Hand-over after the visit: robotic lawn mower with RTK

The customer is a garden brand that sells only online. It wants a robotic mower that finds its way by RTK satellite positioning, without a boundary wire, and copes beside walls and trees where the signal fades. Volume is 30,000 a year.

**Lawn**
- Up to 5,000 m², mown twice a week.
- Strip at least 300 mm wide, at 0.4 m/s or more.
- Grass height from 25 to 90 mm, set from the phone.
- Dry slopes up to 30°.
- On humps the cutting gear must give way upward, by 40 mm at the lowest setting.

**Machine**
- At most 850 × 600 × 300 mm and 16 kg, so that one person can carry it.
- 18 V system, 80 W mean draw, 2.25 hours on a charge.
- It must fit the brand's dock: two prongs 180 mm apart that touch from below, 133 mm above the ground, and supply 21 V at up to 7 A.
- It lives outdoors and gets hosed down: IPX5.
- EN 50636-2-107 applies. The blades must stop within 2 s when the mower is lifted or stopped by hand.
- It must meet garden furniture softly at full speed.

**Shipping and returns**
- Transport damage is the brand's largest cause of returns. The mower travels fully assembled in one carton, which couriers will turn any way up. Nothing heavy may knock about inside.
- Owners must be able to change blades and battery with a screwdriver, so that a worn part doesn't bring back a whole mower.

**Money and maker**
- The online price is about 1,900 euros, which leaves 550 euros for parts and assembly.
- The maker is a plastics moulder with its own assembly line. Its largest press takes a moulding of 750 × 550 mm, and it can't paint plastics. Metal parts are bought in.

# The design

**What the lawn asks for**

A 350 mm strip at 0.45 m/s covers 0.35 × 0.45 × 8,100 s = 1,280 m² in 2.25 hours. Allowing 50 mm of overlap, 5,000 m² takes about five charges. At 80 W, 2.25 hours needs 180 Wh. An 18 V pack of 10 Ah holds exactly that, with no reserve for ageing cells or heavy grass. So the pack has 3 Ah cells, four abreast, at a higher price: 12 Ah × 18 V / 80 W = 2.7 hours. After 2.25 hours the dock puts the 10 Ah back in about 1.4 hours at a steady 7 A, and somewhat longer because the current tapers toward the end. Two mowings then take 35 to 40 hours a week.

The antenna sits under a dome, the highest point of the mower. A stereo camera in a pod just ahead of the front axle helps where satellites fade.

**Two small discs instead of a large one**

One disc needs only one motor, but it is as long as it is wide. Two discs of 90 mm tip radius, 170 mm apart across and 72 mm along, cut 350 mm and take up 252 mm of length. Their tip circles clear each other by about 5 mm, yet overlap by 10 mm seen from the front, so no strip is left standing. The shell is 714 mm long. Even a single 300 mm disc would stretch it to 762 mm, too long for the press.

Each disc carries six free-swinging blades of hardened 420 steel, which fold back from a stone. At 2,800 rpm their tips run at 26 m/s.

**Getting up a 30° bank**

The slope pulls with 14.5 × 9.81 × sin 30° = 71 N. Two driven front wheels and a castor would be cheapest. Uphill, though, the front wheels carry only about 55 % of the load by estimate, and would need a friction coefficient of 0.58 / 0.55 = 1.05. With all three wheels driven, 0.58 is enough.

The front drives give 5 Nm each on 108 mm radius, and the rear hub motor 2 Nm on 50 mm. Together that is 133 N at rated torque.

Each front motor lies with its planetary gearbox inside the axle. Half the mower's weight on one wheel, 71 N, acts 30 mm outside the outer of two 6901 bearings. With 18 mm between them, that bearing sees 71 × 48 / 18 = 190 N, against a static rating of 1.46 kN.

**Wheels that feel a lift**

A shell floating on springs could sense lifting, but dome, console and camera pod stand through its roof and would need wide gaps round them. Instead the wheels sink. The front axle hangs on an 8 mm pin in upright slots and drops 5 mm; the rear kingpin slides down 4 mm. Hall sensors see both, and comparators block the cutters without waiting for software.

One pin in the middle also lets the axle rock by 3.8° each way. Rubber springs 135 mm from the middle hold the body level. Past their small preload only one works, at 14 N/mm × 135² = 255 Nm per radian. Pads on the axle's tower, 28.5 mm above the pin, pass the rated drive torque to the bracket: 10 Nm / 0.0285 m = 350 N.

**Steering the tail**

The rear fork turns 90° each way. Even with half the mower's weight on the 78 mm tyre, turning on the spot takes about 0.8 × 71 N × 78 mm / 4 = 1.1 Nm. The geared motor gives 3 Nm at the kingpin.

A die-cast fork would have to be machined where the kingpin and the axle sit. The cost aim settles it: the fork is stamped and bent from 4 mm S235 plate, with both seats punched, and welded to a turned kingpin. The wheel's lead runs up the kingpin's 11 mm bore, where steering only twists it.

**A deck that can be set and can give way**

Upright slides at the deck's corners would have to run clean in wet clippings. I hang the deck on four 155 mm steel arms, which form a parallelogram and turn in plain bushes. Swinging 15° either way gives 20 to 100 mm of cut. A rod welded across the upper arms keeps the deck level from side to side.

A worm gearmotor turns an M8 screw. The rod sits 58 mm from the pivots, so a deck of about 2.4 kg loads the nut with 24 × 155 / 58 = 64 N. That takes roughly 0.07 Nm of the 0.25 Nm available, and the screw holds itself without power.

The nut only carries the rod's hanger from below. On a hump the deck lifts off it, by up to 81 mm from the lowest cut. For shipping the deck is parked at 100 mm, where it can rise only 1 mm before the rod meets its stops.

**Touching things softly**

At 0.45 m/s the mower carries 1.47 J. The bumper slides 12 mm on three acetal mounts against two springs of 10 N/mm, preloaded to 12 N. They absorb 2 × (12 × 12 + 10 × 12² / 2) = 1,728 Nmm, or 1.73 J in a square hit, which also leaves room for the mass of glide plates. Springs of 8 N/mm would take only 1.44 J.

**Keeping the hose out**

The boards sit in a closed chassis, except the panel board, which has a console with its own gasket. A silicone ring, squeezed by 1 mm, seals the chassis' two halves under sixteen screws. Membrane vents let it breathe. The motor drivers give their heat to two die-cast finned plates in the floor. Leads to the outside pass their holes with the plug or lug on, and have split seals or bellows round them.

**Pieces, presses and price**

At 30,000 a year moulds pay for themselves, so plastics carry most of the structure. The lower chassis is PP-GF30 and the upper one PC-ABS. Loaded parts such as the axle beam and deck carrier are PA6-GF30. A welded axle would need machined ends; the moulded beam forms barrels, tower and magnet seats in one shot, and only its pivot hole is reamed.

With no paint shop, the visible shell is ASA, coloured through and stable in sunlight. At 714 × 513 mm it fits the 750 × 550 mm press. Skirt and bumper are separate mouldings: the bumper has to move, and a damaged edge can be replaced alone. Steel arms, brackets and blades are stamped; the wheel hubs and steering pinion are sintered.

**Building and mending it**

The lower chassis comes first, with its seals, heat sinks and skirt. Steering, axle and deck follow, mostly from below, then the main boards and leads from above. The lid goes on with console, dome and camera fitted, and the battery goes in from below. Charging plates, shell, bumper, wheels, shield, discs and blades finish it.

The owner reaches the battery through a hatch with four cross-head screws. Each blade hangs on one.

**Against the brief**

- **Size and mass:** size is met, at 741 × 513 × 267 mm. The 14.5 kg leave 1.5 kg for the glide plates, whose mass is still open.
- **Strip, speed and grass height:** met, at 350 mm, 0.45 m/s and 20 to 100 mm, set by motor. Setting it from the phone still needs an app.
- **Lawn area:** met on paper; turns and detours are to be tested.
- **Running time:** met on paper, as 216 Wh / 80 W = 2.7 hours. That is a fifth more than asked, as a reserve for ageing cells and heavy grass. The draw itself is to be tested.
- **Slope:** torque is met; grip is to be tested.
- **Giving way:** missed. The deck rises by 81 mm where 40 mm is asked, but a hump in the middle touches the spinning blades and their screws first. Each disc needs a glide plate, turning freely below the screw heads and with holes that let the blade screws out, or a worn screw may let a blade fly. Its bearing, drag and mass have to be worked out, and how stiff it must be to stay off the screw heads. The fall back is the other weak spot. An estimated 470 N on the 8 mm lift rod means 290 MPa if the arms hold its ends rigidly and 580 MPa if they don't, so it must be tested. S355 yields at 355 MPa, so the rod is of quenched and tempered 25CrMo4 (700 MPa), and its welds have to be proved too. Even that may bend: a fall through all 81 mm brings 24 N × 81 mm = 1,940 Nmm. If only the rod gives, at 133 N/mm with loose ends, the load reaches √(2 × 133 × 1,940) = 720 N and the stress 890 MPa. Rigid ends don't lower that stress, so room must be made for a rubber pad under the rod's hanger, and the test must use that fall.
- **Dock:** met in place: the contact faces are 133 mm up and 180 mm apart. Contact force and heating at 7 A are to be tried on the dock.
- **IPX5, safety standard and 2 s stop:** to be tested. The blade tips stay 81 mm inside the skirt's sides.
- **Soft contact:** to be tested. On paper the springs can take 1.73 J in a square hit, and the mower brings 1.47 J, plus the wheels' push until they brake. At a corner one spring may work alone, with 0.86 J. Both cases must be worked out, and the springs stiffened if they fall short.
- **Signal near walls and trees:** to be tested.
- **Shipping:** missed by the mower alone. The deck can't knock, but it hangs on the lift rod: at 9 g the 64 N there become 576 N, or 710 MPa with loose ends, above yield. So the foam must bear the deck too. The axle and rear fork can knock through their 5 and 4 mm of drop, so the packing holds the wheels: a foam tray carries the mower under its battery bay and skirt and presses the three wheels up to the end of their travel, while foam pads under the carton's lid press the shell down. The wheels must not carry the mower alone: a jolt of 8 g would raise the 190 N on a front bearing to 1,520 N, above its static rating. To be drop-tested.
- **Owner service:** met for the battery. Changing blades through the glide plates has to be tried.
- **Cost:** not costed. Parts and assembly must be added up against the 550 euros before release. The bent fork, moulded axle and unpainted shell serve it.

The model that follows still has bare discs. The glide plates and the hanger's rubber pad must be in before it is released.

design.py (build123d, millimetres) builds the pieces and their assembly, and ends with product, the parts list, where each made piece names the folder of its shop programs. Its other words: bodies: what moves as one, the first standing still; joins: how the copies of a body hold; joints: a tree, each at 0 in the pose drawn; stops: copies that meet at the end of a range; loops: pins that close a linkage; couples: gears, screws, belts and cables; followers: pushed along until they touch; rolls: how it runs on the floor; springs: their two ends; cables: drawn only; order: each copy with the way it comes from, and how far; show: about six seconds of the product at work; along: threaded on before the wire is fixed; bends: pressed aside as the other moves; yearly: how many are made in a year; spec: the ratings, loads, sizes and flows of such a product; drives: what moves each axis; tools: tool points with their payload. Part 1 of 4:

FILE: design.py
"""Three-wheel-drive robotic lawn mower with RTK: swinging front axle, steered rear wheel, floating twin-disc deck.

The origin lies on the floor under the front axle. The nose points to -y and the mower's left is +x.
"""

import functools
import math

from build123d import *


def both(half):
    """A whole outline from its +x half. Corners are (x, y) or (x, y, radius), counter-clockwise."""
    return [*half, *[(-c[0], *c[1:]) for c in reversed(half) if c[0]]]


def oblong(width, depth, radius=0, at=(0, 0)):
    return [(at[0] + i * width / 2, at[1] + j * depth / 2, radius) for i, j in ((1, -1), (1, 1), (-1, 1), (-1, -1))]


def pairs(*spots):
    """Each spot on the left, and its twin on the right."""
    return [(side * x, *rest) for x, *rest in spots for side in (1, -1)]


def grid(width, depth, at=(0, 0)):
    return [c[:2] for c in oblong(width, depth, 0, at)]


def polar(radius, angle, at=(0, 0)):
    return at[0] + radius * math.cos(math.radians(angle)), at[1] + radius * math.sin(math.radians(angle))


def ring_of(radius, count, start=0, at=(0, 0)):
    return [polar(radius, start + k * 360 / count, at) for k in range(count)]


def turned_to(spots, angle, at):
    """Spots or corners of a piece's own plan, turned by angle and moved to at."""
    return [(*polar(math.hypot(x, y), math.degrees(math.atan2(y, x)) + angle, at), *rest) for x, y, *rest in spots]


def bow(front, radius, half_width, corner):
    """Two corners that give a front edge of that radius, out to half_width."""
    slant = math.asin((half_width - 14) / radius)
    apex = front + radius - radius / math.cos(slant)
    return [(0, apex, radius), (half_width, apex + half_width * math.tan(slant), corner)]


# ---- Mouldings and screws
WALL = 2.5
RIB = 1.8
DRAFT = 1.0
RIB_DRAFT = 0.6
SIDES = (1, -1)
PILOT = {2.9: 2.3, 3.5: 2.8, 4.2: 3.3}  # cored holes for thread-forming screws
CLEAR = {2.9: 3.3, 3: 3.4, 3.5: 4.0, 4: 4.5, 4.2: 4.7}
BOSS = {2.9: 6.4, 3.5: 7.6, 4.2: 9.0}
GASKET, GASKET_GAP = 1.5, 1.0  # foam as cut, and as squeezed
HATCH_SINK, HATCH_SPACER, PRY_NOTCH = (8.4, 1.6), 11, (17, 2.5, 1.2)  # the hatches' counterbores, spacers and notches

# ---- Axes
WHEEL_R = 108
AXLE_Z = WHEEL_R
WHEELBASE = 424
REAR_R = 50
WHEEL_TURN = {1: -7, -1: 180}
ARM_X, ARM_Y = 124, 56
ARM_Z = (122, 140)
ARM_LENGTH, ARM_W = 155, 15
ROD_D, ROD_ON_ARM = 8, (58, ARM_W / 2)  # the lift rod lies in a notch in each upper arm's edge
CUT, CUT_LEVEL, CUT_RANGE = 90, 60, (20, 100)  # cut height as drawn, with the arms level, and from end to end
CUT_FLOAT = 101  # a bump lifts the deck off the lift nut, so far at most; the lift finds its zero there too


def arm_rise(cut_height):
    return math.degrees(math.asin((cut_height - CUT_LEVEL) / ARM_LENGTH))


def rod_at(cut_height):
    return turned_to([ROD_ON_ARM], arm_rise(cut_height), (ARM_Y, ARM_Z[1]))[0]


ARM_RISE, ROD_AT = arm_rise(CUT), rod_at(CUT)
CARRIER_PINS = [polar(ARM_LENGTH, ARM_RISE, (ARM_Y, z)) for z in ARM_Z]
DISCS = [(85, 174), (-85, 246)]
DISC_TURN = [48, -5]
STEER_RANGE = 90
BUMPER_TRAVEL = 12
AXLE_DROP, REAR_DROP = 5, 4  # the wheels sink so far when the mower is picked up
STOP_TRAVEL = 3

# ---- Lower chassis
FLOOR_Z = 149
FLOOR_TOP = FLOOR_Z + WALL
RIM_Z = 160
SEAL_LINE = both([(112, -138, 14), (164, -82, 20), (164, 118, 20), (183, 142, 20), (183, 333, 24), (85, 461, 14)])
FLANGE_HALF = [(134, -151, 14), (187, -107, 12), (187, -44, 4), (178, -34, 4), (178, 34, 4), (187, 44, 4), (187, 112, 8), (196, 125, 20), (196, 337, 36), (92, 472, 24)]
TONGUE = [(116, -193, 10)]  # the floor runs on under the nose
SEAL_GROOVE, SEAL_W, SEAL_H, SEAL_SQUEEZE = 4.6, 3.4, 5, 1
LID_SCREWS = pairs((60, -145.5), (171.5, -68), (171.5, 36), (190.5, 160), (190.5, 280), (148, 392), (95, 457))
LID_UNDER_SCREWS = pairs((117, 431))
POST_END = 141
BAY_Y, BAY_Z = -78.5, 77
BAY = oblong(152, 89, 8, (0, BAY_Y))
BAY_MOUTH = (130, 70, 12)
BAY_FOAM, BAY_GAP, BAY_BAND, HATCH_LIP = 4, 2.6, 6, 10.6  # the gasket as cut and as squeezed, its width, and the lip that stiffens the hatch
BATTERY_HATCH, BATTERY_HATCH_SCREWS = (156, 93), grid(142, 78)
HOOD_SCREWS = pairs((84, -44), (50, -128))
BATTERY, COMPUTER_SCREWS, MODEM_SCREWS = (129, 69, 72.5), grid(78, 48, (-8, 4)), [(0, -29), (0, 29)]
GUARD_Y, GUARD_Z, GUARD_RIBS, GUARD_SCALLOP = -137, 84, (32, 77), (24, 5)
POCKET_Z = 128
POCKET = [(75, -132, 3), (106, -132, 6), (158, -76, 4), (158, -56, 3), (120, -56, 12), (75, -111, 3)]
FENDER_Y, FENDER_Z, FENDER_RIBS = (-55, -37), 100, (115, 135, 156, 176)
TAIL_Z = 125
TAIL = [(-156, 356, 3), (-118, 377, 110), (-66, 381, 3), (-41, 352, 10), (-41, 324, 5), (41, 324, 8), (175, 252, 6), (175, 331, 20), (86, 449, 22), (-86, 449, 22)]
DECK_BAY = [(138, 125, 10), (138, 228, 14), (50, 228, 30), (-25, 294, 30), (-138, 294, 30), (-138, 125, 10)]
ARM_BAY = oblong(266, 60, 6, (0, 114))
DECK_BAY_Z, ARM_BAY_Z, ARM_SLOT_Z = 204, 178, 165
MODULE_AT, MODULE_TURN = (97, 371), 35
MODULE_HATCH, MODULE_MOUTH, MODULE_SCREWS = (70, 99), (46, 72), grid(58, 86)
SINK_AT = pairs((63, 40.5))
SINK, SINK_WINDOW, SINK_SCREWS = (72, 51), (46, 28), grid(60, 38)
SINK_FINS, SINK_PLUGS = range(-27, 28, 10), [(-17, 11.5), (-17, -11.5)]
THERMAL_PAD, THERMAL_GAP = (32, 22, 2), 1.5  # as cut, and as squeezed under the drive board
COVER_SCREWS = pairs((104, -44), (104, 35), (19, 68))
COVER_Z, COVER_TOP, COVER_HALF = 70, 127.5, 110
BRACKET_SCREWS = pairs((12, -7), (12, 7))  # their bosses also bear the drive board
SOCKET_X, SOCKET_Y, SOCKET_Z = 21.6, 19.3, 129  # ribs round the axle bracket, which take the wheels' torque
BLOCK_SCREWS = pairs((10, -21), (12, 18))
MOUNTS = [(0, -162), *pairs((149, -117))]
MOUNT_SPIGOT = 2  # the mount's neck stands so deep in its tower
SHELL_FRONT_SCREWS, SHELL_CORNER_SCREWS = pairs((171, -96)), pairs((203, -119))
TAIL_PIP = (-72, 414)
SKIRT_SCREWS = pairs((190.5, 195), (190.5, 240), (20, 468))
GROMMETS = {"nose": pairs((93, -119, POCKET_Z)), "axle": pairs((44, 0, FLOOR_Z)), "deck": [(0, 65, FLOOR_Z)]}
GROMMET_HOLE = {"nose": 11, "axle": 20, "deck": 15, "cap": 11}  # each lets its lead through with the plug or lug on
MOTOR_LEAD, CHARGE_LEAD, REAR_LEAD, DECK_LEADS = 4.5, 3.5, 4, ring_of(3, 2, -45)
LEAD_PLUG = (10, 40)  # a mated pair of round plugs
BREATHER_AT, VENT_HOLE, VENT_NECK = (100, 200), 4, 1.5
BOARD_Z, BOARD_T = 163, 1.6
DRIVE_BOARD = [(40, -33, 3), (40, 7, 4), (52, 7, 4), (52, -20, 2), (96, -20, 3), (96, 79, 3), (9, 79, 2), (9, 57, 4)]
BOARD_SCREWS = [*pairs((91, -14), (91, 73), (91, 40.5), (35.5, 50)), (0, 36)]
# Sockets on the drive board
SOCKETS = {"battery": (24, -25), "charge": (-24, -25), "computer": (0, -27), "left wheel": (77, 0), "right wheel": (-77, 0), "left cutter": (34, 70), "right cutter": (-34, 70),
           "steering": (56, 70), "lift": (76, 70), "rear wheel": (-56, 70), "panel": (-76, 70), "left bumper": (91, 12), "right bumper": (-91, 12), "left axle": (91, 31),
           "right axle": (-91, 31), "rain": (91, 50.5), "stop": (-91, 50.5), "rear lift": (17, 73)}
PANEL_SOCKET, HALL_SOCKET = (6, -17), (31, 0)
HALL_BOARD, HALL_SCREWS, HALL_POST = oblong(48, 14, 2, (19, 0)), [(24, 0), (38, 0)], 5  # about the sensor, which hangs under the board
MAGNET_D, MAGNET_H = 10, 5
BUMPER_MAGNET, BUMPER_MAGNET_Z, BUMPER_HALL = (119, -92), 121.5, (119, -100)  # a push takes the magnet away from its sensor
AXLE_MAGNET, AXLE_MAGNET_Z = (104, 0), 28
HALL_BOARDS = [(at, 90 - side * turn, z) for spot, turn, z in ((BUMPER_HALL, 40, POCKET_Z), (AXLE_MAGNET, 180, FLOOR_Z)) for at, side in zip(pairs(spot), SIDES)]
SPRING_X, SPRING_Z, SPRING_D, SPRING_WIRE, SPRING_FITTED = GUARD_RIBS[0], 107.3, 13, 1.8, 36

# ---- Upper chassis and what stands on it
LID_Z, LID_KNEE, LID_SHOULDER = 222, 196, 42
LID_SIDE = [(-160, 166), (-60, 188), (25, LID_Z + 1)]
POD_Y, POD_Z, POD_TOP = -58, 210, 247
POD = both([(58, -52, 10), (62, 52, 12)])
POD_SCREWS = pairs((50, -8), (49, 40))
POD_WINDOW, POD_WINDOW_Z = (84, 18), 229
CAMERA_SCREWS = pairs((26, -14))
DOME_Y, DOME_R, DOME_RIM, HEIGHT = 120, 74, 250, 267
DOME_SCREWS = ring_of(65, 4, 45)
CONSOLE_Y, CONSOLE_TOP = 290, 253
CONSOLE = both([(66, -86, 10), (54, 86, 16)])
CONSOLE_SCREWS = pairs((56, -76), (51, 0), (44, 74))
DISPLAY_AT, DISPLAY = (0, -60), (58, 34)
KEYPAD, KEYS_Y = (77, 18), -25
KEY_SWITCH_H, KEY_GAP, KEY_SINK = 2.5, 0.5, 0.8  # the switch, the play over it, and what the keypad's skirt gives under the screws
KEYS = [(x, KEYS_Y) for x in (-30, -10, 10, 30)]
PANEL_Z, PANEL, PANEL_SCREWS = 240, oblong(96, 68, 3, (0, -46)), pairs((43, -69), (43, -17))
STOP_AT, STOP, STOP_FLOOR, STOP_TOP = (0, 29), (80, 52), 240, 261
STOP_SPRINGS, STOP_SPRING_D, STOP_SPRING_WIRE = pairs((26, 0)), 9.4, 0.7
STOP_BOSS, STOP_STROKE = 11, 4  # from the button's top to the plunger's shoulder, and the switch's own stroke
STOP_PIN, STOP_SLEEVE = (4, 30), 9  # a guide pin in each spring, and the height of its sleeve over the well's floor
RAIN_AT = (0, 71)

# ---- Shell, skirt and bumper
SHELL_Z, NOSE_Z, SHELL_WALL = 103, 116, 2.8
SHELL_PLAN = both([*bow(-218, 400, 236, 8), (247, -118, 20), (247, 495, 212)])
# Roof rows: y, height in the middle, crown, x of the shoulder, height of the slope at x = 250.
ROOF = [(-235, 134, 6, 130, 116), (-190, 167, 11, 140, 136), (-140, 191, 13, 150, 150), (-80, 213, 12, 156, 154), (-10, 233, 10, 160, 157), (60, 244, 10, 163, 160),
        (130, 248, 10, 165, 162), (210, 249, 10, 163, 162), (290, 248, 10, 155, 158), (360, 245, 9, 140, 150), (430, 241, 8, 118, 136), (505, 233, 6, 88, 116)]
ARCH_R, ARCH_MOUTH = 135, 124.5
ARCH = [(104, 0), (104, 88), (176, ARCH_R, 24), (253.5, ARCH_R, 9), (254.5, 0)]
HALF_WIDTH = 256.5
# The side pods, level by level: height, half width, and y where the side turns in toward the tail.
PODS = [(SHELL_Z, HALF_WIDTH, 345), (124, 256, 343), (141, 252, 326), (145, 251.8, 324), (147, 249, 322), (156, 248.7, 321), (177, 236, 311), (181, 200, 285)]
TAIL_BAND, TAIL_BAND_PROUD = [(305, 149), (505, 120)], 1.5  # the pods' lower step runs on round the tail, falling: y and height
SHELL_GATE, FLOW_LEADER, FLOW_LEADER_T = (0, 199), (230, 44, 20), 1.3  # the roof is thicker inside from the gate out toward the shoulders
SHELL_SIDE_SCREWS, SHELL_SEAT_Z = pairs((205, 175), (205, 300)), 166
GRIP, GRIP_Z, GRIP_DEPTH = (92, 36), 194, 24
CONTACT_X, CONTACT_Y, CONTACT_Z, CONTACT_SCREWS, CONTACT_STUD = 90, -186, 134, pairs((15, 0)), (0, 0)  # the screws stand beside the prong's way
SKIRT_Z, SHELF_Z, SKIRT_FRONT = 50, 102.5, 121
SKIRT_PLAN = both([(256, 100), (256, 308, 5), (240, 320, 0), (199, 488, 212)])
SKIRT_WAIST, SKIRT_NECK = both([(225, 100), (225, 484, 203)]), both([(216, 100), (216, 480, 190)])
TAIL_GRIP = both([(82, 470), (51, 510, 16)])
TEETH_FIRST, TEETH_PITCH, TEETH_COUNT, TEETH_CENTRE, TEETH_R = 96, 15.3, 10, (25, 268), 232.5
BRUSH_AT, BRUSH_Z = pairs((224, 141)), SHELF_Z - 14
BRUSH_PEG = (0, -11)  # keeps the holder from turning on its screw
BUMPER_Z, BUMPER_TRAY_Z, BUMPER_TOP = 88, 98, 113
BUMPER_BOW = bow(-231, 411, 232, 3)
BUMPER_PLAN = both([*BUMPER_BOW, (241, -149, 3), (241, -125, 3), (193, -122), (123, -162), (76, -175)])
EAR_TIP = [(137, -64, 11), (99, -100, 11)]
EAR_RIBS = [((231, -158), (146, -73)), ((144, -203), (104, -112))]
EAR_STEP = [(118, -134), (118, -170), (192, -125), (192, -112)]
KEYHOLE, KEYHOLE_R, MOUNT_NECK = (138, -103), 14, 10
BUMPER_WINDOW = [(145, -176, 5), (171, -164, 5), (164, -142, 4), (156, -151, 3), (144, -144, 4)]
BUMPER_DRAINS, BUMPER_SLIT = [(36, -164), (113, -101), (131, -84)], (16.5, -166)
BUMPER_BULGES = [((0, -217), 9, 104), ((0, -193), 14, BUMPER_TRAY_Z)]  # on the middle rib: place, diameter and foot
BUMPER_BOSSES, BUMPER_BOSS_Z = pairs((72, -217)), 99  # only the right one has a screw
BUMPER_SWAY = 2.4  # side play at the middle mount, so that one corner can give alone

# ---- Front axle; the pieces at its ends have z = 0 at the barrel's mouth and z outward
BARREL_END, BARREL_R, BARREL_BORE = 170, 26.5, 23.5
MOTOR_TUBE = (28, 113, 22.5)
BOOT_FLAT = (58.5, 17.5)  # the tube is flat on top, out to this x and at this height
SQUARE_X, SQUARE = (149, 153), 56
CAP_SCREWS, GEARBOX_SCREWS = grid(44, 44), ring_of(17.5, 4)
SHAFT_D, SHAFT_FLAT = 12, 4.5
WHEEL_BEARINGS, WHEEL_BEARING_W, LIP_SEAL_Z, LIP_SEAL = (0, 18), 6, 24.5, (SHAFT_D, 25, 5)  # bearings 6901
HUB_AF, HUB_Z, NUT_SEAT, SHAFT_END = 24, (32, 48), 53.5, 66.5
RIM_R, BEAD_R, TREAD_R, TYRE_Z = 96.5, 98, 100.5, (25.5, 77)
TYRE_STRETCH = 2  # the tyre is moulded so much under the rim's radius
BEAD_W, RIM_KEY = 2.5, 10  # the tyre lies between two beads, and on four keys
LUGS, SPOKES = 16, 5
AXLE_PIN_D, BRACKET_T, BRACKET_INNER, WAIST = 8, 2.5, 15.2, 14
PAD_T, PAD_STEM = 3, 4
TOWER, TOWER_PAD = (19, 33), (14, 7, 15)  # the beam's tower, whose pads put the wheels' torque on the bracket's legs
# Two rubber springs of 14 N/mm keep the body level on the axle, at 250 N m a radian, and damp its roll
AXLE_SPRING_X, AXLE_SPRING_SEAT, AXLE_SPRING_FITTED, AXLE_SPRING_D, AXLE_SPRING_PRELOAD = 135, 27, 25.5, 14, 0.5
BARREL_PIP = 133
AXLE_SWING = math.degrees(math.asin((FLOOR_Z - PAD_T - AXLE_Z) / math.hypot(SQUARE_X[1], SQUARE / 2)) - math.atan(SQUARE / 2 / SQUARE_X[1]))

# ---- Steering and rear wheel; pieces are built about the kingpin
MODULE, GEAR_TEETH, PINION_TEETH = 1.5, 42, 36
PINION_Y = -MODULE * (GEAR_TEETH + PINION_TEETH) / 2
STEER_PLATE = oblong(73, 121, 5, (0, -35.5))
STEER_SCREWS = pairs((30.5, -90), (30.5, 17.5))
STEER_BOSS_Z, STEER_STEP_Z, STEER_DECK_Z, GEAR_Z = 114, 117.5, 176, 185
STEER_MOTOR_SCREWS = ring_of(13, 4, 45, (0, PINION_Y))
KINGPIN_D, KINGPIN_BORE, KINGPIN_FLAT, KINGPIN_TOP = 17, 11, 7, 199
GEAR_FOOT, GEAR_TOP, GEAR_PLAY = 183.5, 195.5, 0.2  # the gear lies between the kingpin's shoulder and its circlip
KINGPIN_BEARING_W = 5  # bearings 6803
KINGPIN_BEARINGS = (115, GEAR_FOOT - REAR_DROP - KINGPIN_BEARING_W)
KINGPIN_SEAL, STEER_SPIGOT = (KINGPIN_D, 25, 4), (31.5, 131.5)  # the plate's spigot centres the housing
LIFT_RING, REAR_HALL, REAR_HALL_Z = (20, 36, 3), (14, -4), 201.5  # a ring magnet on the gear, and the sensor over it
GEAR_W, PINION_FOOT, PINION_SHAFT, PINION_FLAT = 8, 182.5, 8, 3
KINGPIN_SEAT_D, WHEEL_SEAT_D = 25.9, 23.9  # bored, 0.1 under the bearings
FORK_T, FORK_INNER, FORK_DEPTH, CROWN_Z, FORK_EYE = 4, 43, 44, 108, 14
TIE_HOLE, TIE_HOLE_AT = 4, (-15, 90)  # in each leg, at this y and height
REAR_WIDTH, REAR_TREAD_R, HUB_MOTOR_R, REAR_LUGS = 78, 46, 41, 8
# A tray under the fork's crown keeps the motor's lead off the tyre
LEAD_GUARD = [(-7, 10, 4), (-7, -8, 2), (-22, -8, 4), (-22, -20, 4), (-7, -34, 6), (38, -34, 2), (38, -8, 4), (7, -8, 2), (7, 10, 4)]
LEAD_GUARD_Z, LEAD_GUARD_WALL, LEAD_GUARD_WAY, LEAD_GUARD_SCREWS, LEAD_GUARD_HOLE = 102.2, 1.4, -27, pairs((16, -14)), 4

# ---- Deck; heights are those at the cut height as drawn
SHIELD_Z, SHIELD_RIM_Z, SHIELD_R, SHIELD_FRONT = CUT + 18, CUT - 12, 99, 82
SHIELD_PIP = (-22, 188)
SHIELD_BEVEL = (8, 6, 1.5)  # width, length and depth of a bevel on top of the front edge, under each lower arm
SHIELD_SCREWS = [(-3, 205), (85, 130), (38, 160), (66, 217), (-42, 268), (-70, 208), (-108, 281)]
CARRIER_Z = CUT + 26
CARRIER = [(80, 119, 14), (120.5, 140, 14), (120.5, 193, 2), (140, 193, 4), (140, 224, 4), (40, 226, 30), (-36, 290, 14), (-120.5, 291, 20), (-120.5, 224, 2), (-140, 224, 4), (-140, 193, 4), (-30, 193, 30), (28, 146, 20)]
POST_FOOT_Z, POST_SCREWS = CUT + 38, [(132, -7), (132, 7)]
CUP_R, CUP_TOP, CAP_TOP = 31, CUT + 56, CUT + 98
CAP_EARS, CAP_SPOUT, CAP_TURN = ring_of(35, 3, 60), CAP_TOP - 8.5, (150, 270)
CUTTER_SCREWS = ring_of(19, 4, 45)
DISC_R, BLADE_CIRCLE, BLADES, HUB_CIRCLE = 80.5, 64.5, 6, 13
DISC_SEAT = 11.5  # the hub's face over the blades
DISC_DIMPLES = ring_of(59, 3, 30)
BLADE, BLADE_PIVOT, BLADE_T, BLADE_BEVEL = (18, 35), 10, 0.6, 15
ARM_T, PIN_D, BUSH_FLANGE, POST_T, POST_PLAY, BLOCK_W = 2.5, 6, 0.5, 3, 0.2, 34
PIN_SHANK, BUSH_BORE = PIN_D + 0.02, PIN_D + 0.06  # the pins are pressed into reamed holes, and only the bushes have play
LIFT_AT, LIFT_GUIDES, LIFT_PITCH = (0, 98), [(-31, 0), (-46, 0)], 1.25
LIFT_SCREWS, LIFT_FOOT_Z = [(-31, -11), (-31, 13), (20, 19)], 122.5
NUT_Z, NUT_D, HOOK_REACH = (-9.5, 14.5), 14, 21  # heights over the middle of the lift rod
LEDGE_Z, GUIDE_LENGTH, GUIDE_BORES = -ROD_D / 2 - 1.5, 65, (6.2, 6.5)
GUSSET_X, GUSSET_REACH, GUSSET_TOP = (-4.5, 0, 4.5), 10.5, 2  # gussets that root the nut's ledge in its boss
LIFT_SHROUD, LIFT_SHROUD_Z, FLOAT_STOP_X = [(-54.5, 7), (-54.5, -14), (2, -14), (9.5, -6), (9.5, 7)], 124, 110


# ---- Features that the pieces share
def edges_of(corners, inset=0.0, z=0.0):
    """Lines and corner arcs of an outline at height z, moved in by inset."""
    spots = [Vector(c[0], c[1], z) for c in corners]
    hand = math.copysign(1, sum(a.cross(b).Z for a, b in zip(spots, spots[1:] + spots[:1])))
    bends = []
    for k, spot in enumerate(spots):
        come, go = (spot - spots[k - 1]).normalized(), (spots[(k + 1) % len(spots)] - spot).normalized()
        turn = math.atan2(come.cross(go).Z, come.dot(go))
        left = Vector(-come.Y - go.Y, come.X + go.X).normalized()
        spot += left * (hand * inset / math.cos(turn / 2))
        radius = max(corners[k][2] - inset * math.copysign(1, turn * hand), 0.3) if corners[k][2:] and corners[k][2] else 0
        lead = radius * abs(math.tan(turn / 2))
        bends.append((spot - come * lead, spot + left * math.copysign(radius / math.cos(turn / 2) - radius, turn), spot + go * lead))
    edges = []
    for (start, middle, end), following in zip(bends, bends[1:] + bends[:1]):
        if (end - start).length > 1e-6:
            edges.append(Edge.make_three_point_arc(start, middle, end))
        edges.append(Edge.make_line(end, following[0]))
    return edges


def sketch(corners, z=0.0, inset=0.0, plane=Plane.XY):
    """An outline as a face, z along the plane's normal."""
    return plane * Face(Wire(edges_of(corners, inset, z)))


def section(corners, inset=0.0):
    """A half section in (radius, z), to be revolved about Z."""
    return sketch(corners, 0, inset, Plane.XZ)


def flank(low, high):
    """The plane, cone or ruled face between two matching edges."""
    if low.geom_type == GeomType.LINE and (low % 0).cross(high % 0).length < 1e-7:
        return Face(Wire.make_polygon([low @ 0, low @ 1, high @ 1, high @ 0]))
    if low.geom_type == GeomType.CIRCLE and math.dist(tuple(low.arc_center)[:2], tuple(high.arc_center)[:2]) < 1e-5:
        return Face.revolve(Edge.make_line(low @ 0, high @ 0), math.degrees(low.length / low.radius), Axis(low.arc_center, (low @ 0 - low.arc_center).cross(low % 0)))
    return Face.make_surface_from_curves(low, high)


def stack(*levels):
    """A ruled loft through levels of (corners, z, inset)."""
    rims = [edges_of(corners, inset, z) for corners, z, inset in levels]
    faces = [flank(a, b) for low, high in zip(rims, rims[1:]) for a, b in zip(low, high)]
    return Solid(Shell([Face(Wire(rims[0])), *faces, Face(Wire(rims[-1]))])).fix()


def lean(height, draft=DRAFT):
    return abs(height) * math.tan(math.radians(draft))


def pad(corners, z0, z1, inset=0.0, draft=DRAFT, edge=0.0):
    """A drafted extrusion that narrows from z0 to z1, its far edge rounded by edge."""
    solid = stack((corners, z0, inset), (corners, z1, inset + lean(z1 - z0, draft)))
    return solid.fillet(edge, solid.faces().sort_by(Axis.Z)[-1 if z1 > z0 else 0].edges()) if edge else solid


def boss(at, d, z0, z1, draft=DRAFT):
    """A round boss or pocket that narrows from z0 to z1."""
    return Solid.make_cone(d / 2, d / 2 - lean(z1 - z0, draft), abs(z1 - z0), Plane((at[0], at[1], z0), z_dir=(0, 0, z1 - z0)))


def rod(at, d, z0, z1):
    """A plain cylinder: a pin, or the hole that a pin leaves."""
    return Solid.make_cylinder(d / 2, abs(z1 - z0), Plane((at[0], at[1], min(z0, z1))))


def pilot(at, screw, mouth, floor):
    """A deep cored hole for a thread-forming screw; it tapers away from its mouth."""
    return boss(at, PILOT[screw] + 0.15, mouth, floor, RIB_DRAFT)


def cross_rod(d, start, end):
    return Solid.make_cylinder(d / 2, math.dist(start, end), Plane(start, z_dir=Vector(end) - Vector(start)))


def rib(a, b, z0, z1, thick=RIB, back=(0, 0)):
    """A drafted rib from a to b; at its tip z1 the two ends stand back by so much."""
    length, angle, slim = math.dist(a, b), math.degrees(math.atan2(b[1] - a[1], b[0] - a[0])), lean(z1 - z0, RIB_DRAFT)
    root = oblong(length, thick, 0, (length / 2, 0))
    tip = oblong(length - sum(back), thick, 0, ((length + back[0] - back[1]) / 2, 0))
    return stack((turned_to(root, angle, a), z0, 0), (turned_to(tip, angle, a), z1, slim))


def brick(xs, ys, zs):
    return Solid.make_box(*(abs(b - a) for a, b in (xs, ys, zs)), Plane((min(xs), min(ys), min(zs))))


def sided(corners, side):
    return [(side * x, *rest) for x, *rest in corners]


def twins(solids):
    """Solids of the left side, with their mirror images."""
    return [*solids, *[s.mirror(Plane.YZ) for s in solids]]


def cut(solids):
    add(solids, mode=Mode.SUBTRACT)


# ---- Shell, skirt and bumper
def roof(inset):
    """All that lies under the roof and its sloping shoulders."""
    wires = []
    for k, (y, top, crown, shoulder, slope) in enumerate(ROOF):
        before, after = ROOF[max(k - 1, 0)], ROOF[min(k + 1, len(ROOF) - 1)]
        fall = (top - crown - slope) / (250 - shoulder)
        apex = (0, top + 0.62 * crown, 0.225 * shoulder**2 / crown * 2)
        corners = both([(270, 60), (270, slope - 20 * fall), (shoulder, top - crown, 22), apex])
        wires.append(Plane.XZ * Wire(edges_of(corners, inset * math.hypot(1, (after[1] - before[1]) / (after[0] - before[0])), -y)))
    return Solid.make_loft(wires)


@functools.cache
def shell_body(inset):
    """The shell's outer body, or with an inset the room inside it."""
    foot = SHELL_Z - bool(inset)
    with BuildPart() as body:
        add(pad(SHELL_PLAN, foot, HEIGHT, inset, 1.5))
        add(roof(inset), mode=Mode.INTERSECT)
        walls = body.faces().filter_by(GeomType.BSPLINE, reverse=True)
        fillet([e for e in walls.edges() if e.bounding_box().min.Z > SHELL_Z + 5], 7 - inset)
        arch = Pos(0, 0, AXLE_Z) * Solid.revolve(sketch([(x, r or -inset, *rest) for x, r, *rest in ARCH], 0, inset), 360, Axis.X)
        add(twins([arch & brick((0, 300), (-200, 200), (foot, HEIGHT))]))
        flanks = sketch([(150, PODS[0][0] - 9), (PODS[0][1], PODS[0][0] - 9), *[(x, z) for z, x, _ in PODS], (150, PODS[-1][0] + 3)], 0, inset).vertices()
        levels = [min(flanks, key=lambda v: math.dist((v.X, v.Y), (x, z))) for z, x, _ in PODS]
        add(stack(*[(both([(v.X, 60), (v.X, y - inset / 2, 30), (v.X - 90, y + 90 - inset / 2)]), v.Y if k else foot, 0) for k, (v, (_, _, y)) in enumerate(zip(levels, PODS))]))
        band = [*[(y + inset, z - inset) for y, z in TAIL_BAND], *[(y + inset, 60) for y, _ in TAIL_BAND[::-1]]]
        add(pad(SHELL_PLAN, foot, TAIL_BAND[0][1] + 1, inset - TAIL_BAND_PROUD, 1.5) & Solid.extrude(sketch(band, -300, 0, Plane.YZ), (600, 0, 0)))
    return body.part


def shell_windows():
    """Openings for the dome, the console and the camera pod."""
    return [boss((0, DOME_Y), 2 * (DOME_R + 1.2), HEIGHT, LID_Z),
            pad(turned_to(CONSOLE, 0, (0, CONSOLE_Y)), HEIGHT, LID_Z, -1.3),
            pad(turned_to(POD, 0, (0, POD_Y)), HEIGHT, 185, -2.6)]


def shell_underside():
    """What is open under the shell: wheel mouths, the step over the bumper and the slots for the dock's prongs."""
    mouth = [(ARCH_MOUTH + 1, 60), (ARCH_MOUTH, AXLE_Z + 4), (-ARCH_MOUTH, AXLE_Z + 4), (-ARCH_MOUTH - 1, 60)]
    openings = [cross_rod(2 * ARCH_MOUTH, (238, 0, AXLE_Z), (330, 0, AXLE_Z)), Solid.extrude(sketch(mouth, 238, 0, Plane.YZ), (92, 0, 0)),
                pad(oblong(30, 100, 0, (CONTACT_X, -245)), 60, CONTACT_Z + 5, draft=2)]
    return brick((-330, 330), (-300, 0), (60, NOSE_Z)).fuse(*twins(openings))


def grip_window():
    return Plane((0, 0, GRIP_Z), x_dir=(1, 0, 0), z_dir=(0, 1, 0)) * pad(oblong(*GRIP, 10), 540, 480, -lean(46))


def make_shell():
    seats = [*[(s, RIM_Z + WALL) for s in SHELL_FRONT_SCREWS], *[(s, FLOOR_TOP) for s in SHELL_CORNER_SCREWS], *[(s, SHELL_SEAT_Z) for s in SHELL_SIDE_SCREWS]]
    room = shell_body(SHELL_WALL)
    ceilings = [max(p.Z for p, _ in room.find_intersection_points(Axis((*s, 0), (0, 0, 1)))) for s, _ in seats]
    leader = pad(oblong(*FLOW_LEADER, SHELL_GATE), HEIGHT, LID_Z, draft=3) - Pos(Z=-FLOW_LEADER_T) * roof(SHELL_WALL)
    with BuildPart() as shell:
        add(shell_body(0))
        cut(room.cut(leader, *[boss(s, BOSS[4.2], top + 12, z, RIB_DRAFT) for (s, z), top in zip(seats, ceilings)]))
        cut([*shell_windows(), grip_window(), *[pilot(s, 4.2, z - 1, top - 0.5) for (s, z), top in zip(seats, ceilings)]])
        cut(shell_underside())
    return shell.part


@functools.cache
def skirt_body(inset):
    foot, shelf = SKIRT_Z - bool(inset), SHELF_Z - inset
    with BuildPart() as body:
        add([pad(SKIRT_PLAN, foot, shelf, inset), pad(TAIL_GRIP, foot, shelf, inset, 5),
             stack((SKIRT_WAIST, shelf - 1, inset), (SKIRT_NECK, FLOOR_Z - inset, inset))])
    return body.part


def skirt_mouth():
    """All that lies ahead of the skirt's two ends."""
    front = [(60, 40), (SKIRT_FRONT, 40), (SKIRT_FRONT, SKIRT_Z), (SKIRT_FRONT + lean(110, RIB_DRAFT), 160), (60, 160)]
    return Solid.extrude(sketch(front, -300, 0, Plane.YZ), (600, 0, 0))


def skirt_opening():
    """The top is open but for the two side flanges and the lugs that take the screws."""
    half = [(197, 90), (197, 184, 3), (183, 188, 3), (183, 247, 3), (197, 251, 3), (197, 338, 3), (209, 352, 3), (174, 419, 170), (100, 468, 170), (34, 475.5, 3), (28, 461, 3)]
    return pad(both(half), FLOOR_Z - 6, FLOOR_Z + 1, draft=0) & pad(SKIRT_NECK, FLOOR_Z - 7, FLOOR_Z + 2, WALL + 1.5, 0)


def tooth_roots(inset):
    """The wall steps out to meet the three outer teeth squarely"""
    roots = []
    for k in range(TEETH_COUNT - 3, TEETH_COUNT):
        x = TEETH_FIRST + k * TEETH_PITCH
        end = max(p.Y for p, _ in skirt_body(0).find_intersection_points(Axis((x - 6, 0, SKIRT_Z + 1), (0, 1, 0))))
        roots.append(pad(oblong(22, 40, 0, (x - 9.7, end - 20)), SKIRT_Z - bool(inset), SHELF_Z - 3 - inset, inset))
    return twins(roots)


def make_skirt():
    centre_x, centre_y = TEETH_CENTRE
    teeth = []
    for k in range(TEETH_COUNT):
        x = TEETH_FIRST + k * TEETH_PITCH
        tip = centre_y + math.sqrt(TEETH_R**2 - (x - centre_x) ** 2)
        teeth.append(rib((x, tip - 50), (x, tip), SKIRT_Z, SHELF_Z - 3, 3, (0, 5)))
    inner_ribs = [rib(polar(213.5, a, TEETH_CENTRE), polar(228, a, TEETH_CENTRE), SHELF_Z, SKIRT_Z + 1, 2.4, (4, 0)) for a in (19, 29, 43, 49, 62, 68, 76)]
    grip_ribs = [rib((x, 486.5 if x > 20 else 494), (x, 512), SHELF_Z, SKIRT_Z, 2.6) for x in (12.5, 38.5)]
    grip_ribs += [rib((12.5, 495), (38.5, 495), SHELF_Z, SKIRT_Z, 2.6), rib((38, 486.6), (74, 485.4), SHELF_Z, SKIRT_Z, 2.6)]
    ends = [rib((250.5, SKIRT_FRONT + 1.4), (260, SKIRT_FRONT + 1.4), SHELF_Z, SKIRT_Z, 2.6), rib((225, 301), (246, 319), SHELF_Z, SKIRT_Z + 8, 2.4, (12, 0))]
    peg = turned_to([BRUSH_PEG], 0, BRUSH_AT[0])[0]
    brush_boss = [boss(BRUSH_AT[0], BOSS[3.5] + 0.6, SHELF_Z + 12, BRUSH_Z), boss(peg, 5.4, SHELF_Z + 12, BRUSH_Z), boss(peg, 3, BRUSH_Z + 1, BRUSH_Z - 1.8)]
    with BuildPart() as skirt:
        add([skirt_body(0), *tooth_roots(0), *twins(teeth), *[boss(s, BOSS[4.2], FLOOR_Z - 1, SHELL_SEAT_Z) for s in SHELL_SIDE_SCREWS]])
        cut(skirt_body(WALL).fuse(*tooth_roots(WALL)).cut(*twins([*inner_ribs, *grip_ribs, *ends, *brush_boss])))
        cut(skirt_mouth())
        cut([skirt_opening(), *[rod(s, CLEAR[3.5], FLOOR_Z - 4, FLOOR_Z + 1) for s in SKIRT_SCREWS], *[boss(s, CLEAR[4.2] + 0.4, FLOOR_Z - 4, SHELL_SEAT_Z + 1, RIB_DRAFT) for s in SHELL_SIDE_SCREWS],
             *[rod(s, PILOT[3.5], BRUSH_Z - 1, BRUSH_Z + 12) for s in BRUSH_AT]])
    return skirt.part


def bumper_trays(inset):
    """The middle tray and the left ear: they step down from the web to the mounts."""
    top, floor = BUMPER_TOP + bool(inset), BUMPER_TRAY_Z + inset
    tray = [both([(79, y, 2), (79, -187, 2), (62 - inset, -152 + 2 * inset, 2)]) for y in (-219, -192)]
    ear = [[(*inner, 2), (*outer, 2), *EAR_TIP] for inner, outer in (((134, -181), (209, -137)), ((124, -160), (190, -119)))]
    return [stack((shape[0], top, inset * 0.6), (shape[1], floor, inset * 0.7 + 0.5)) for shape in (tray, ear)]


def bumper_window():
    return pad(BUMPER_WINDOW, BUMPER_TRAY_Z - 1, BUMPER_TOP + 2)


def make_bumper():
    web, under, floor = BUMPER_TOP - WALL, BUMPER_TOP - 1, BUMPER_TRAY_Z + WALL
    tray, ear = bumper_trays(0)
    tray_room, ear_room = bumper_trays(WALL)
    front_wall = both([*BUMPER_BOW, (241, -149, 3), (241, -126, 0)])
    step = pad(EAR_STEP, BUMPER_TRAY_Z - 0.5, BUMPER_TRAY_Z + 0.4, draft=0)
    seat_y, cage = GUARD_Y - 1.3 - SPRING_FITTED, SPRING_D / 2 + 1.6
    with BuildPart() as bumper:
        add(pad(front_wall, BUMPER_TOP, BUMPER_Z))
        cut(pad(both([*BUMPER_BOW, (241, -149, 3), (241, -100, 0)]), BUMPER_Z - 1, BUMPER_TOP + 1, WALL + 0.3))
        extrude(sketch(BUMPER_PLAN, web, 0.6), WALL, (0, 0, 1))
        ribs = [rib(a, b, BUMPER_TOP, BUMPER_Z + 2, 2.2, (0, 30)) for a, b in EAR_RIBS]
        ribs += [rib((78, -222), (78, -176), under, BUMPER_Z + 2, 2.2, (0, 12)), rib((239, -127.5), (199, -124.5), under, BUMPER_Z + 2, 2.2, (0, 20)), rib((77, -176.6), (128, -162.5), under, web - 4)]
        ribs += [rib((44, -224), (46.2, -201), under, BUMPER_TRAY_Z + 4, back=(9, 0)), rib((46.4, -203), (39, -187), under, BUMPER_TRAY_Z - 0.6, back=(3, 0))]
        add([tray, *twins([ear - step, *ribs, pad(BUMPER_WINDOW, under, BUMPER_TRAY_Z, -3.5), boss(BUMPER_BOSSES[0], BOSS[3.5], under, BUMPER_BOSS_Z)]),
             rib((0, -229.5), (0, -181), under, BUMPER_Z + 2, 2.2, (0, 16)), *[boss(at, d, under, z) for at, d, z in BUMPER_BULGES]])
        window_wall = pad(BUMPER_WINDOW, BUMPER_TRAY_Z - 4, BUMPER_TOP + 2, -3)
        # Each spring's seat, with two gussets that tie it into the tray's ramp and keep the spring in line
        seats = [rib((SPRING_X - cage, seat_y - 1.4), (SPRING_X + cage, seat_y - 1.4), BUMPER_TRAY_Z, BUMPER_TOP + 2, 2.9),
                 *[rib((SPRING_X + s * cage, -216), (SPRING_X + s * cage, seat_y + 14), BUMPER_TRAY_Z, BUMPER_TOP - 1, 2.2) for s in SIDES]]
        cut([tray_room.cut(*twins(seats)), *twins([ear_room.cut(window_wall)]), *[boss(at, d - 2 * WALL + 0.3, BUMPER_TOP + 1, z + WALL + 0.2) for at, d, z in BUMPER_BULGES]])
        add(twins([boss(BUMPER_MAGNET, MAGNET_D + 4, BUMPER_TRAY_Z + 1, BUMPER_MAGNET_Z + MAGNET_H)]))
        slots = [pad(oblong(MOUNT_NECK + (0.6 if x else BUMPER_SWAY), MOUNT_NECK + BUMPER_TRAVEL, MOUNT_NECK / 2 - 0.1, (x, y - BUMPER_TRAVEL / 2)), BUMPER_TRAY_Z - 1, floor + 0.5, draft=0)
                 for x, y in MOUNTS]
        holes = [rod(KEYHOLE, 2 * KEYHOLE_R, BUMPER_TRAY_Z - 1, floor + 1.5), *[rod(s, 2.5, BUMPER_TRAY_Z - 1, floor + 0.5) for s in BUMPER_DRAINS],
                 pad(oblong(1.6, 5, 0.7, BUMPER_SLIT), BUMPER_TRAY_Z - 1, floor + 0.5, draft=0), rod(BUMPER_BOSSES[0], PILOT[3.5], BUMPER_BOSS_Z - 1, BUMPER_BOSS_Z + 10)]
        cut([*slots, *twins([*holes, bumper_window(),
                             rod(BUMPER_MAGNET, MAGNET_D + 0.2, BUMPER_MAGNET_Z, BUMPER_MAGNET_Z + MAGNET_H + 1), boss(BUMPER_MAGNET, MAGNET_D - 1, BUMPER_MAGNET_Z + 1, floor)])])
    return bumper.part


def make_bumper_mount():
    """z = 0 is the bumper's underside; the neck runs in the bumper's slot and stands in the chassis' tower."""
    top = WALL + 0.3 + MOUNT_SPIGOT
    with BuildPart() as mount:
        revolve(section([(2.35, -2.5), (5, -2.5), (5.2, -6), (7, -6), (7.2, -2.8), (10.8, -2.8), (11, -7, 0.8), (14.8, -7, 1.5), (15, -0.3), (MOUNT_NECK / 2, -0.3),
                         (MOUNT_NECK / 2, WALL + 0.3), (MOUNT_NECK / 2 - 0.1, top - 0.4), (MOUNT_NECK / 2 - 0.5, top), (2.35, top)]))
    return mount.part


def make_brush_holder():
    """About its screw; z = 0 bears on the skirt's boss."""
    with BuildPart() as holder:
        add(pad(both([(25, -20, 1), (25, -16, 1), (19, -13, 0), (19, 3, 2), (7, 3, 1), (5, 7, 3)]), 0, -WALL))
        add([rib((-25, -18.4), (25, -18.4), -0.5, -9, 2.6), *[rib((x, -18), (x, 1 if x else -6), -1, -7) for x in (-13, 0, 13)], rib((-18, 0), (18, 0), -1, -6), boss((0, 0), 13, -1, -7),
             boss(BRUSH_PEG, 6, -1, -4)])
        cut([boss((0, 0), 8.4, -8, -WALL), rod((0, 0), CLEAR[3.5], -8, 1), boss(BRUSH_PEG, 3.3, 1, -2)])
    return holder.part


def make_brush():
    """A strip of nylon tufts; its back is glued to the holder."""
    with BuildPart() as brush:
        add(brick((-24.5, 24.5), (-2.5, 0), (-8.5, 10)))
        add([Solid.make_cone(1.6, 2.3, 12.5, Plane((x + (k % 2) * 1.4, -2, z), z_dir=(x / 200, -1, 0))) for k, z in enumerate((-6, 0.5, 7)) for x in range(-22, 22, 6)])
    return brush.part


def make_tail_handle():
    """A cup that is glued into the shell's tail; z = 0 at the shell's outside, z outward."""
    with BuildPart() as handle:
        add([pad(oblong(*GRIP, 10), 0.5, -GRIP_DEPTH, 0.1, edge=5), pad(oblong(*GRIP, 10), 0, 2, -3)])
        cut(pad(oblong(*GRIP, 10), 3, WALL - GRIP_DEPTH, WALL, edge=3))
    return handle.part


CONTACT_W, CONTACT_EARS, CONTACT_BEND, CONTACT_LIP, STUD_D = 20, (40, 12), (12, 3, 1), (8, 25), 4
LUG_T, LUG_AXIS = 0.8, 2.6


def contact_outline(nose):
    ear_x, ear_y = CONTACT_EARS[0] / 2, CONTACT_EARS[1] / 2
    return both([(CONTACT_W / 2, nose), (CONTACT_W / 2, -ear_y, 2), (ear_x, -ear_y, 2), (ear_x, ear_y, 2)])


def make_charging_plate():
    """z = 0 bears on the chassis' bosses; the nose is bent up as a lead-in for the dock's prong. A flush stud takes the lead, so no plastic lies in the joint."""
    reach, bend, thick = CONTACT_BEND
    with BuildPart() as plate:
        with BuildSketch(Plane.YZ):
            with BuildLine():
                FilletPolyline((CONTACT_EARS[1], -thick / 2), (-reach, -thick / 2), polar(CONTACT_LIP[0], 180 - CONTACT_LIP[1], (-reach, -thick / 2)), radius=bend)
            trace(line_width=thick)
        extrude(amount=CONTACT_EARS[0], both=True)
        extrude(sketch(contact_outline(-reach - 2 * CONTACT_LIP[0])), 10, both=True, mode=Mode.INTERSECT)
        cut([*[rod(s, CLEAR[3.5], -2, 1) for s in CONTACT_SCREWS], rod(CONTACT_STUD, STUD_D, -2, 1)])
    return plate.part

# ---- Chassis
def make_lower_chassis():
    floor = both([*TONGUE, *FLANGE_HALF])
    bay_grow = -lean(FLOOR_Z - BAY_Z)
    module_screws = turned_to(MODULE_SCREWS, MODULE_TURN, MODULE_AT)
    bay_screws = turned_to(BATTERY_HATCH_SCREWS, 0, (0, BAY_Y))
    sink_screws = [s for at in SINK_AT for s in turned_to(SINK_SCREWS, 0, at)]
    block_screws = [s for side in SIDES for s in turned_to(BLOCK_SCREWS, 0, (side * ARM_X, ARM_Y))]
    lift_screws, guides = turned_to(LIFT_SCREWS, 0, LIFT_AT), turned_to(LIFT_GUIDES, 0, LIFT_AT)
    hall_posts = [(s, z + WALL) for at, angle, z in HALL_BOARDS for s in turned_to(HALL_SCREWS, angle, at)]
    arm_slot = oblong(12, 40, 3, (ARM_X, ARM_Y + 20))
    contact_screws, stops = pairs(*turned_to(CONTACT_SCREWS, 0, (CONTACT_X, CONTACT_Y))), pairs((SQUARE_X[0], 0))
    springs, spring_top = pairs((AXLE_SPRING_X, 0)), AXLE_Z + AXLE_SPRING_SEAT + AXLE_SPRING_FITTED
    root, arm_bay_top, mount_z, cage = FLOOR_Z + 1, ARM_BAY_Z + WALL, BUMPER_TRAY_Z + WALL + 0.3, SPRING_D / 2 + 1.6
    steer_screws, shroud = turned_to(STEER_SCREWS, 0, (0, WHEELBASE)), turned_to(LIFT_SHROUD, 0, LIFT_AT)
    with BuildPart() as chassis:
        add([pad(floor, FLOOR_Z, FLOOR_TOP), *twins([pad(turned_to(oblong(40, 14, 6.9, (13, 0)), 140, SHELL_CORNER_SCREWS[0]), FLOOR_Z, FLOOR_TOP)])])
        # The double wall that holds the seal
        add(pad(SEAL_LINE, root, RIM_Z, -SEAL_GROOVE / 2 - 2.2).cut(pad(SEAL_LINE, RIM_Z + 1, root - 1, SEAL_GROOVE / 2 + 1.9)))
        cut(pad(SEAL_LINE, RIM_Z + 1, FLOOR_TOP, -SEAL_GROOVE / 2 - 0.15).cut(pad(SEAL_LINE, FLOOR_TOP - 1, RIM_Z + 2, SEAL_GROOVE / 2)))
        # Wells under the floor, and bays over it for the deck
        add([pad(BAY, root, BAY_Z, bay_grow), pad(TAIL, root, TAIL_Z, -0.4, edge=2), *twins([pad(POCKET, root, POCKET_Z)]),
             *[boss(s, 18, root, mount_z, RIB_DRAFT) for s in MOUNTS], *[boss(s, BOSS[3.5] + 0.5, root, COVER_TOP, RIB_DRAFT) for s in COVER_SCREWS],
             pad(DECK_BAY, root, DECK_BAY_Z + WALL, -WALL, edge=6), pad(ARM_BAY, root, arm_bay_top, -WALL), *twins([pad(arm_slot, root, ARM_SLOT_Z + WALL, -WALL)])])
        # Guard ribs ahead of the battery and of the axle, cages for the bumper's springs, and the walls round the pivot blocks
        ribs = [rib((x, GUARD_Y), (x - slant, BAY_Y - 43), root, GUARD_Z + 2, 2.8) for x, slant in ((GUARD_RIBS[0], 0), (GUARD_RIBS[1] - 3, 6))]
        ribs += [rib((x, FENDER_Y[0] - 1), (x, FENDER_Y[1] + 1), root, FENDER_Z - 3, 2.8, (0, 6)) for x in FENDER_RIBS]
        ribs += [rib((FENDER_RIBS[0], y), (FENDER_RIBS[-1], y), root, z, 2.6) for y, z in zip(FENDER_Y, (FENDER_Z, FENDER_Z + 18))]
        ribs += [rib((92, -98), (92, -40), root, FENDER_Z + 2, 2.6, (6, 10)), rib((SPRING_X, GUARD_Y), (SPRING_X, GUARD_Y - 18), root, SPRING_Z + SPRING_D / 2 + 0.4, 2.4)]
        ribs += [rib((SPRING_X + s * cage, GUARD_Y), (SPRING_X + s * cage, GUARD_Y - 7), root, BUMPER_TRAY_Z + 3, 2.4) for s in SIDES]
        ribs += [rib((146, 32), (146, 73), root, 126, 2.2), rib((145, 72), (176, 72), root, 126, 2.2), rib((101.5, 44), (101.5, 80), root, 122, 2.2)]
        # Stays behind the outer bumper mounts, and the socket of the axle bracket, tied into the battery bay
        ribs += [rib((MOUNTS[1][0], MOUNTS[1][1] + 7), (MOUNTS[1][0], -80), root, POCKET_Z + 1, 2.4), rib((SOCKET_X, BAY_Y + 43), (SOCKET_X, COVER_SCREWS[4][1] - 2), root, SOCKET_Z, 2.6)]
        # Stays from the tail's well to the lid's posts, and seats that keep the charging plates from tipping
        ribs += [rib((172, 280), (190.5, 280), root, POST_END + 1), rib((133, 380.5), (148, 392), root, POST_END + 1)]
        ribs += [rib((x, y - CONTACT_EARS[1] / 2), (x, y + CONTACT_EARS[1] / 2), root, CONTACT_Z, 2.2) for x, y in contact_screws[::2]]
        add([rib((-SOCKET_X, s * SOCKET_Y), (SOCKET_X, s * SOCKET_Y), root, SOCKET_Z + 1, 2.6) for s in SIDES])
        scallop = cross_rod(2 * GUARD_SCALLOP[0], (0, GUARD_Y - 3, GUARD_Z + GUARD_SCALLOP[1] - GUARD_SCALLOP[0]), (0, GUARD_Y + 3, GUARD_Z + GUARD_SCALLOP[1] - GUARD_SCALLOP[0]))
        add([*twins(ribs), rib((-GUARD_RIBS[1], GUARD_Y), (GUARD_RIBS[1], GUARD_Y), root, GUARD_Z, 3.2) - scallop, rib((0, -154.5), (0, GUARD_Y), root, BUMPER_TOP + 4, 2.4),
             boss(TAIL_PIP, 5, TAIL_Z + 1, TAIL_Z - 0.8, 10)])
        bay_bosses = [boss(s, BOSS[3.5] + 2, BAY_Z, BAY_Z + 14) for s in bay_screws]
        bay_guides = [rib((x, BAY_Y + s * (BAY_MOUTH[1] / 2 - 0.2)), (x, BAY_Y + s * 45), BAY_Z, FLOOR_Z - 4, 2.6) for x in (-40, 40) for s in SIDES]
        bay_guides += twins([rib((BATTERY[0] / 2 + 0.3, BAY_Y), (77, BAY_Y), BAY_Z, FLOOR_Z - 4, 2.6)])
        cut([pad(BAY, FLOOR_TOP + 1, BAY_Z + WALL, WALL + bay_grow).cut(*bay_bosses, *bay_guides),
             pad(TAIL, FLOOR_TOP + 1, TAIL_Z + WALL, WALL - 0.4).cut(*[boss(s, BOSS[3.5] + 1, TAIL_Z, TAIL_Z + 14) for s in module_screws]),
             *twins([pad(POCKET, FLOOR_TOP + 1, POCKET_Z + WALL, WALL - 0.4)]),
             pad(DECK_BAY, FLOOR_Z - 1, DECK_BAY_Z, edge=3.5), pad(ARM_BAY, FLOOR_Z - 1, ARM_BAY_Z), *twins([pad(arm_slot, FLOOR_Z - 1, ARM_SLOT_Z)]),
             *[boss(s, 13.2, FLOOR_TOP + 1, mount_z + MOUNT_SPIGOT + WALL, RIB_DRAFT).cut(boss(s, 8.4, mount_z, mount_z + 17)) for s in MOUNTS]])
        # In the arms' bay: a shroud that keeps clippings off the lift screw, and the stops of the deck's float
        add([*[rib(a, b, ARM_BAY_Z + 1, LIFT_SHROUD_Z, 2.8) for a, b in zip(shroud, shroud[1:])], *[boss(s, 3.4, ARM_BAY_Z + 1, LIFT_SHROUD_Z, RIB_DRAFT) for s in shroud[1:-1]],
             *twins([rib((FLOAT_STOP_X, ROD_AT[0] - 10), (FLOAT_STOP_X, ROD_AT[0] + 8), ARM_BAY_Z + 1, rod_at(CUT_FLOAT)[1] + ROD_D / 2, 2.6)])])
        # Bosses
        blind = [*sink_screws, *block_screws]
        add([*[boss(s, BOSS[3.5], root, RIM_Z) for s in [*LID_SCREWS, *LID_UNDER_SCREWS, *SKIRT_SCREWS, *HOOD_SCREWS]], *[boss(s, BOSS[3.5], root, POST_END) for s in LID_SCREWS],
             *[boss(s, BOSS[4.2], root, RIM_Z) for s in SHELL_FRONT_SCREWS], *[boss(s, 11.5, root, FLOOR_Z - 3) for s in LID_UNDER_SCREWS],
             *[boss(s, BOSS[3.5], root, BOARD_Z - 1) for s in blind], *[boss(s, BOSS[4.2], root, BOARD_Z) for s in BRACKET_SCREWS],
             *[boss(s, BOSS[2.9], root, BOARD_Z) for s in BOARD_SCREWS], *[boss(s, AXLE_SPRING_D + 9, root, spring_top + WALL) for s in springs],
             *[boss(s, BOSS[2.9], z - 1, z + HALL_POST) for s, z in hall_posts],
             *[boss(s, BOSS[3.5], arm_bay_top - 1, arm_bay_top + 11) for s in lift_screws], *[boss(s, 10.5, arm_bay_top - 1, arm_bay_top + 10.5) for s in guides],
             *[boss(s, BOSS[3.5], root, CONTACT_Z) for s in contact_screws], *[boss(s, 8, root, FLOOR_Z + 7) for s in stops], *[boss(s, 8, spring_top + 1, spring_top + 7) for s in springs]])
        holes = [*[pilot(s, 3.5, RIM_Z + 1, POST_END + 2) for s in LID_SCREWS], *[rod(s, PILOT[3.5], FLOOR_Z + 1.5, RIM_Z + 1) for s in HOOD_SCREWS],
                 *[rod(s, CLEAR[3.5], FLOOR_Z - 4, RIM_Z + 1) for s in LID_UNDER_SCREWS], *[boss(s, 7.8, FLOOR_Z - 4, FLOOR_Z) for s in LID_UNDER_SCREWS],
                 *[rod(s, CLEAR[4.2], FLOOR_Z - 1, RIM_Z + 1) for s in [*SHELL_FRONT_SCREWS, *SHELL_CORNER_SCREWS]], *[rod(s, PILOT[3.5], FLOOR_Z - 1, RIM_Z + 1) for s in SKIRT_SCREWS],
                 *[rod(s, PILOT[3.5], FLOOR_Z - 1, BOARD_Z - 2.5) for s in blind], *[rod(s, PILOT[4.2], FLOOR_Z - 1, BOARD_Z - 2.2) for s in BRACKET_SCREWS],
                 *[rod(s, PILOT[2.9], FLOOR_TOP, BOARD_Z + 1) for s in BOARD_SCREWS], *[rod(s, PILOT[2.9], z - 0.7, z + HALL_POST + 1) for s, z in hall_posts],
                 *[pilot(s, 3.5, COVER_TOP - 1, FLOOR_Z) for s in COVER_SCREWS], *[rod(s, PILOT[4.2], mount_z - 1, mount_z + 15) for s in MOUNTS], *[rod(s, MOUNT_NECK + 0.04, mount_z - 1, mount_z + MOUNT_SPIGOT) for s in MOUNTS],
                 *[rod(s, PILOT[3.5], BAY_Z - 1, BAY_Z + 12) for s in bay_screws], *[rod(s, PILOT[3.5], TAIL_Z - 1, TAIL_Z + 12) for s in module_screws],
                 *[rod(s, PILOT[3.5], arm_bay_top - 0.7, arm_bay_top + 12) for s in lift_screws],
                 *[rod(s, 5.95, ARM_BAY_Z - 1, LIFT_FOOT_Z + GUIDE_LENGTH) for s in guides], rod(LIFT_AT, 12.2, ARM_BAY_Z - 1, arm_bay_top + 1),
                 *[rod(s, PILOT[3.5], CONTACT_Z - 1, FLOOR_Z) for s in contact_screws], *[rod(s, PAD_STEM - 0.2, FLOOR_Z - 1, FLOOR_Z + 5) for s in stops],
                 *[rod(s, CLEAR[3.5], TAIL_Z - 1, TAIL_Z + 4) for s in steer_screws], *[rod(s, 6.2, TAIL_Z + WALL - 0.8, TAIL_Z + 4) for s in steer_screws],
                 rod(LIFT_AT, 15.6, arm_bay_top - 1.2, arm_bay_top + 1), *[boss(s, AXLE_SPRING_D + 4, FLOOR_Z - 1, spring_top) for s in springs], *[rod(s, PAD_STEM - 0.2, spring_top - 1, spring_top + 5) for s in springs],
                 *[rod(s, GROMMET_HOLE[kind], s[2] - 1, s[2] + WALL + 0.5) for kind, spots in GROMMETS.items() for s in spots]]
        mouths = [(oblong(*BAY_MOUTH, (0, BAY_Y)), BAY_Z), (turned_to(oblong(*MODULE_MOUTH, 4), MODULE_TURN, MODULE_AT), TAIL_Z),
                  (oblong(32, 32 - PINION_Y, 15.9, (0, WHEELBASE + PINION_Y / 2)), TAIL_Z), *[(oblong(*SINK_WINDOW, 3, at), FLOOR_Z) for at in SINK_AT]]
        cut([*holes, *[pad(corners, z - 1, z + WALL, draft=0) for corners, z in mouths]])
    return chassis.part


def make_chassis_seal():
    with BuildPart() as seal:
        extrude(sketch(SEAL_LINE, 0, -SEAL_W / 2), SEAL_H, (0, 0, 1))
        extrude(sketch(SEAL_LINE, 0, SEAL_W / 2), SEAL_H, (0, 0, 1), mode=Mode.SUBTRACT)
    return seal.part


def lid_body(inset):
    foot, top = RIM_Z - 6 * bool(inset), LID_Z - inset
    wall = inset - WALL / 2
    shoulder = [(x, y, r + LID_SHOULDER / 3) for x, y, r in both([(80, -138, 14), (124, -82, 20), (126, 118, 20), (138, 150, 20), (138, 322, 24), (62, 425, 14)])]
    with BuildPart() as body:
        add(stack((SEAL_LINE, foot, wall - 0.15 * bool(inset)), (SEAL_LINE, LID_KNEE - inset / 2, wall + 1), (shoulder, top, inset / 3 + 2)))
        extrude(sketch([*[(y, z - 1.08 * inset) for y, z in LID_SIDE], (LID_SIDE[-1][0], 260), (LID_SIDE[0][0], 260)], 0, 0, Plane.YZ), 200, both=True, mode=Mode.SUBTRACT)
        add(pad(turned_to(POD, 0, (0, POD_Y)), RIM_Z + 6, POD_Z - inset, inset - lean(POD_Z - RIM_Z - 6)))
    return body.part
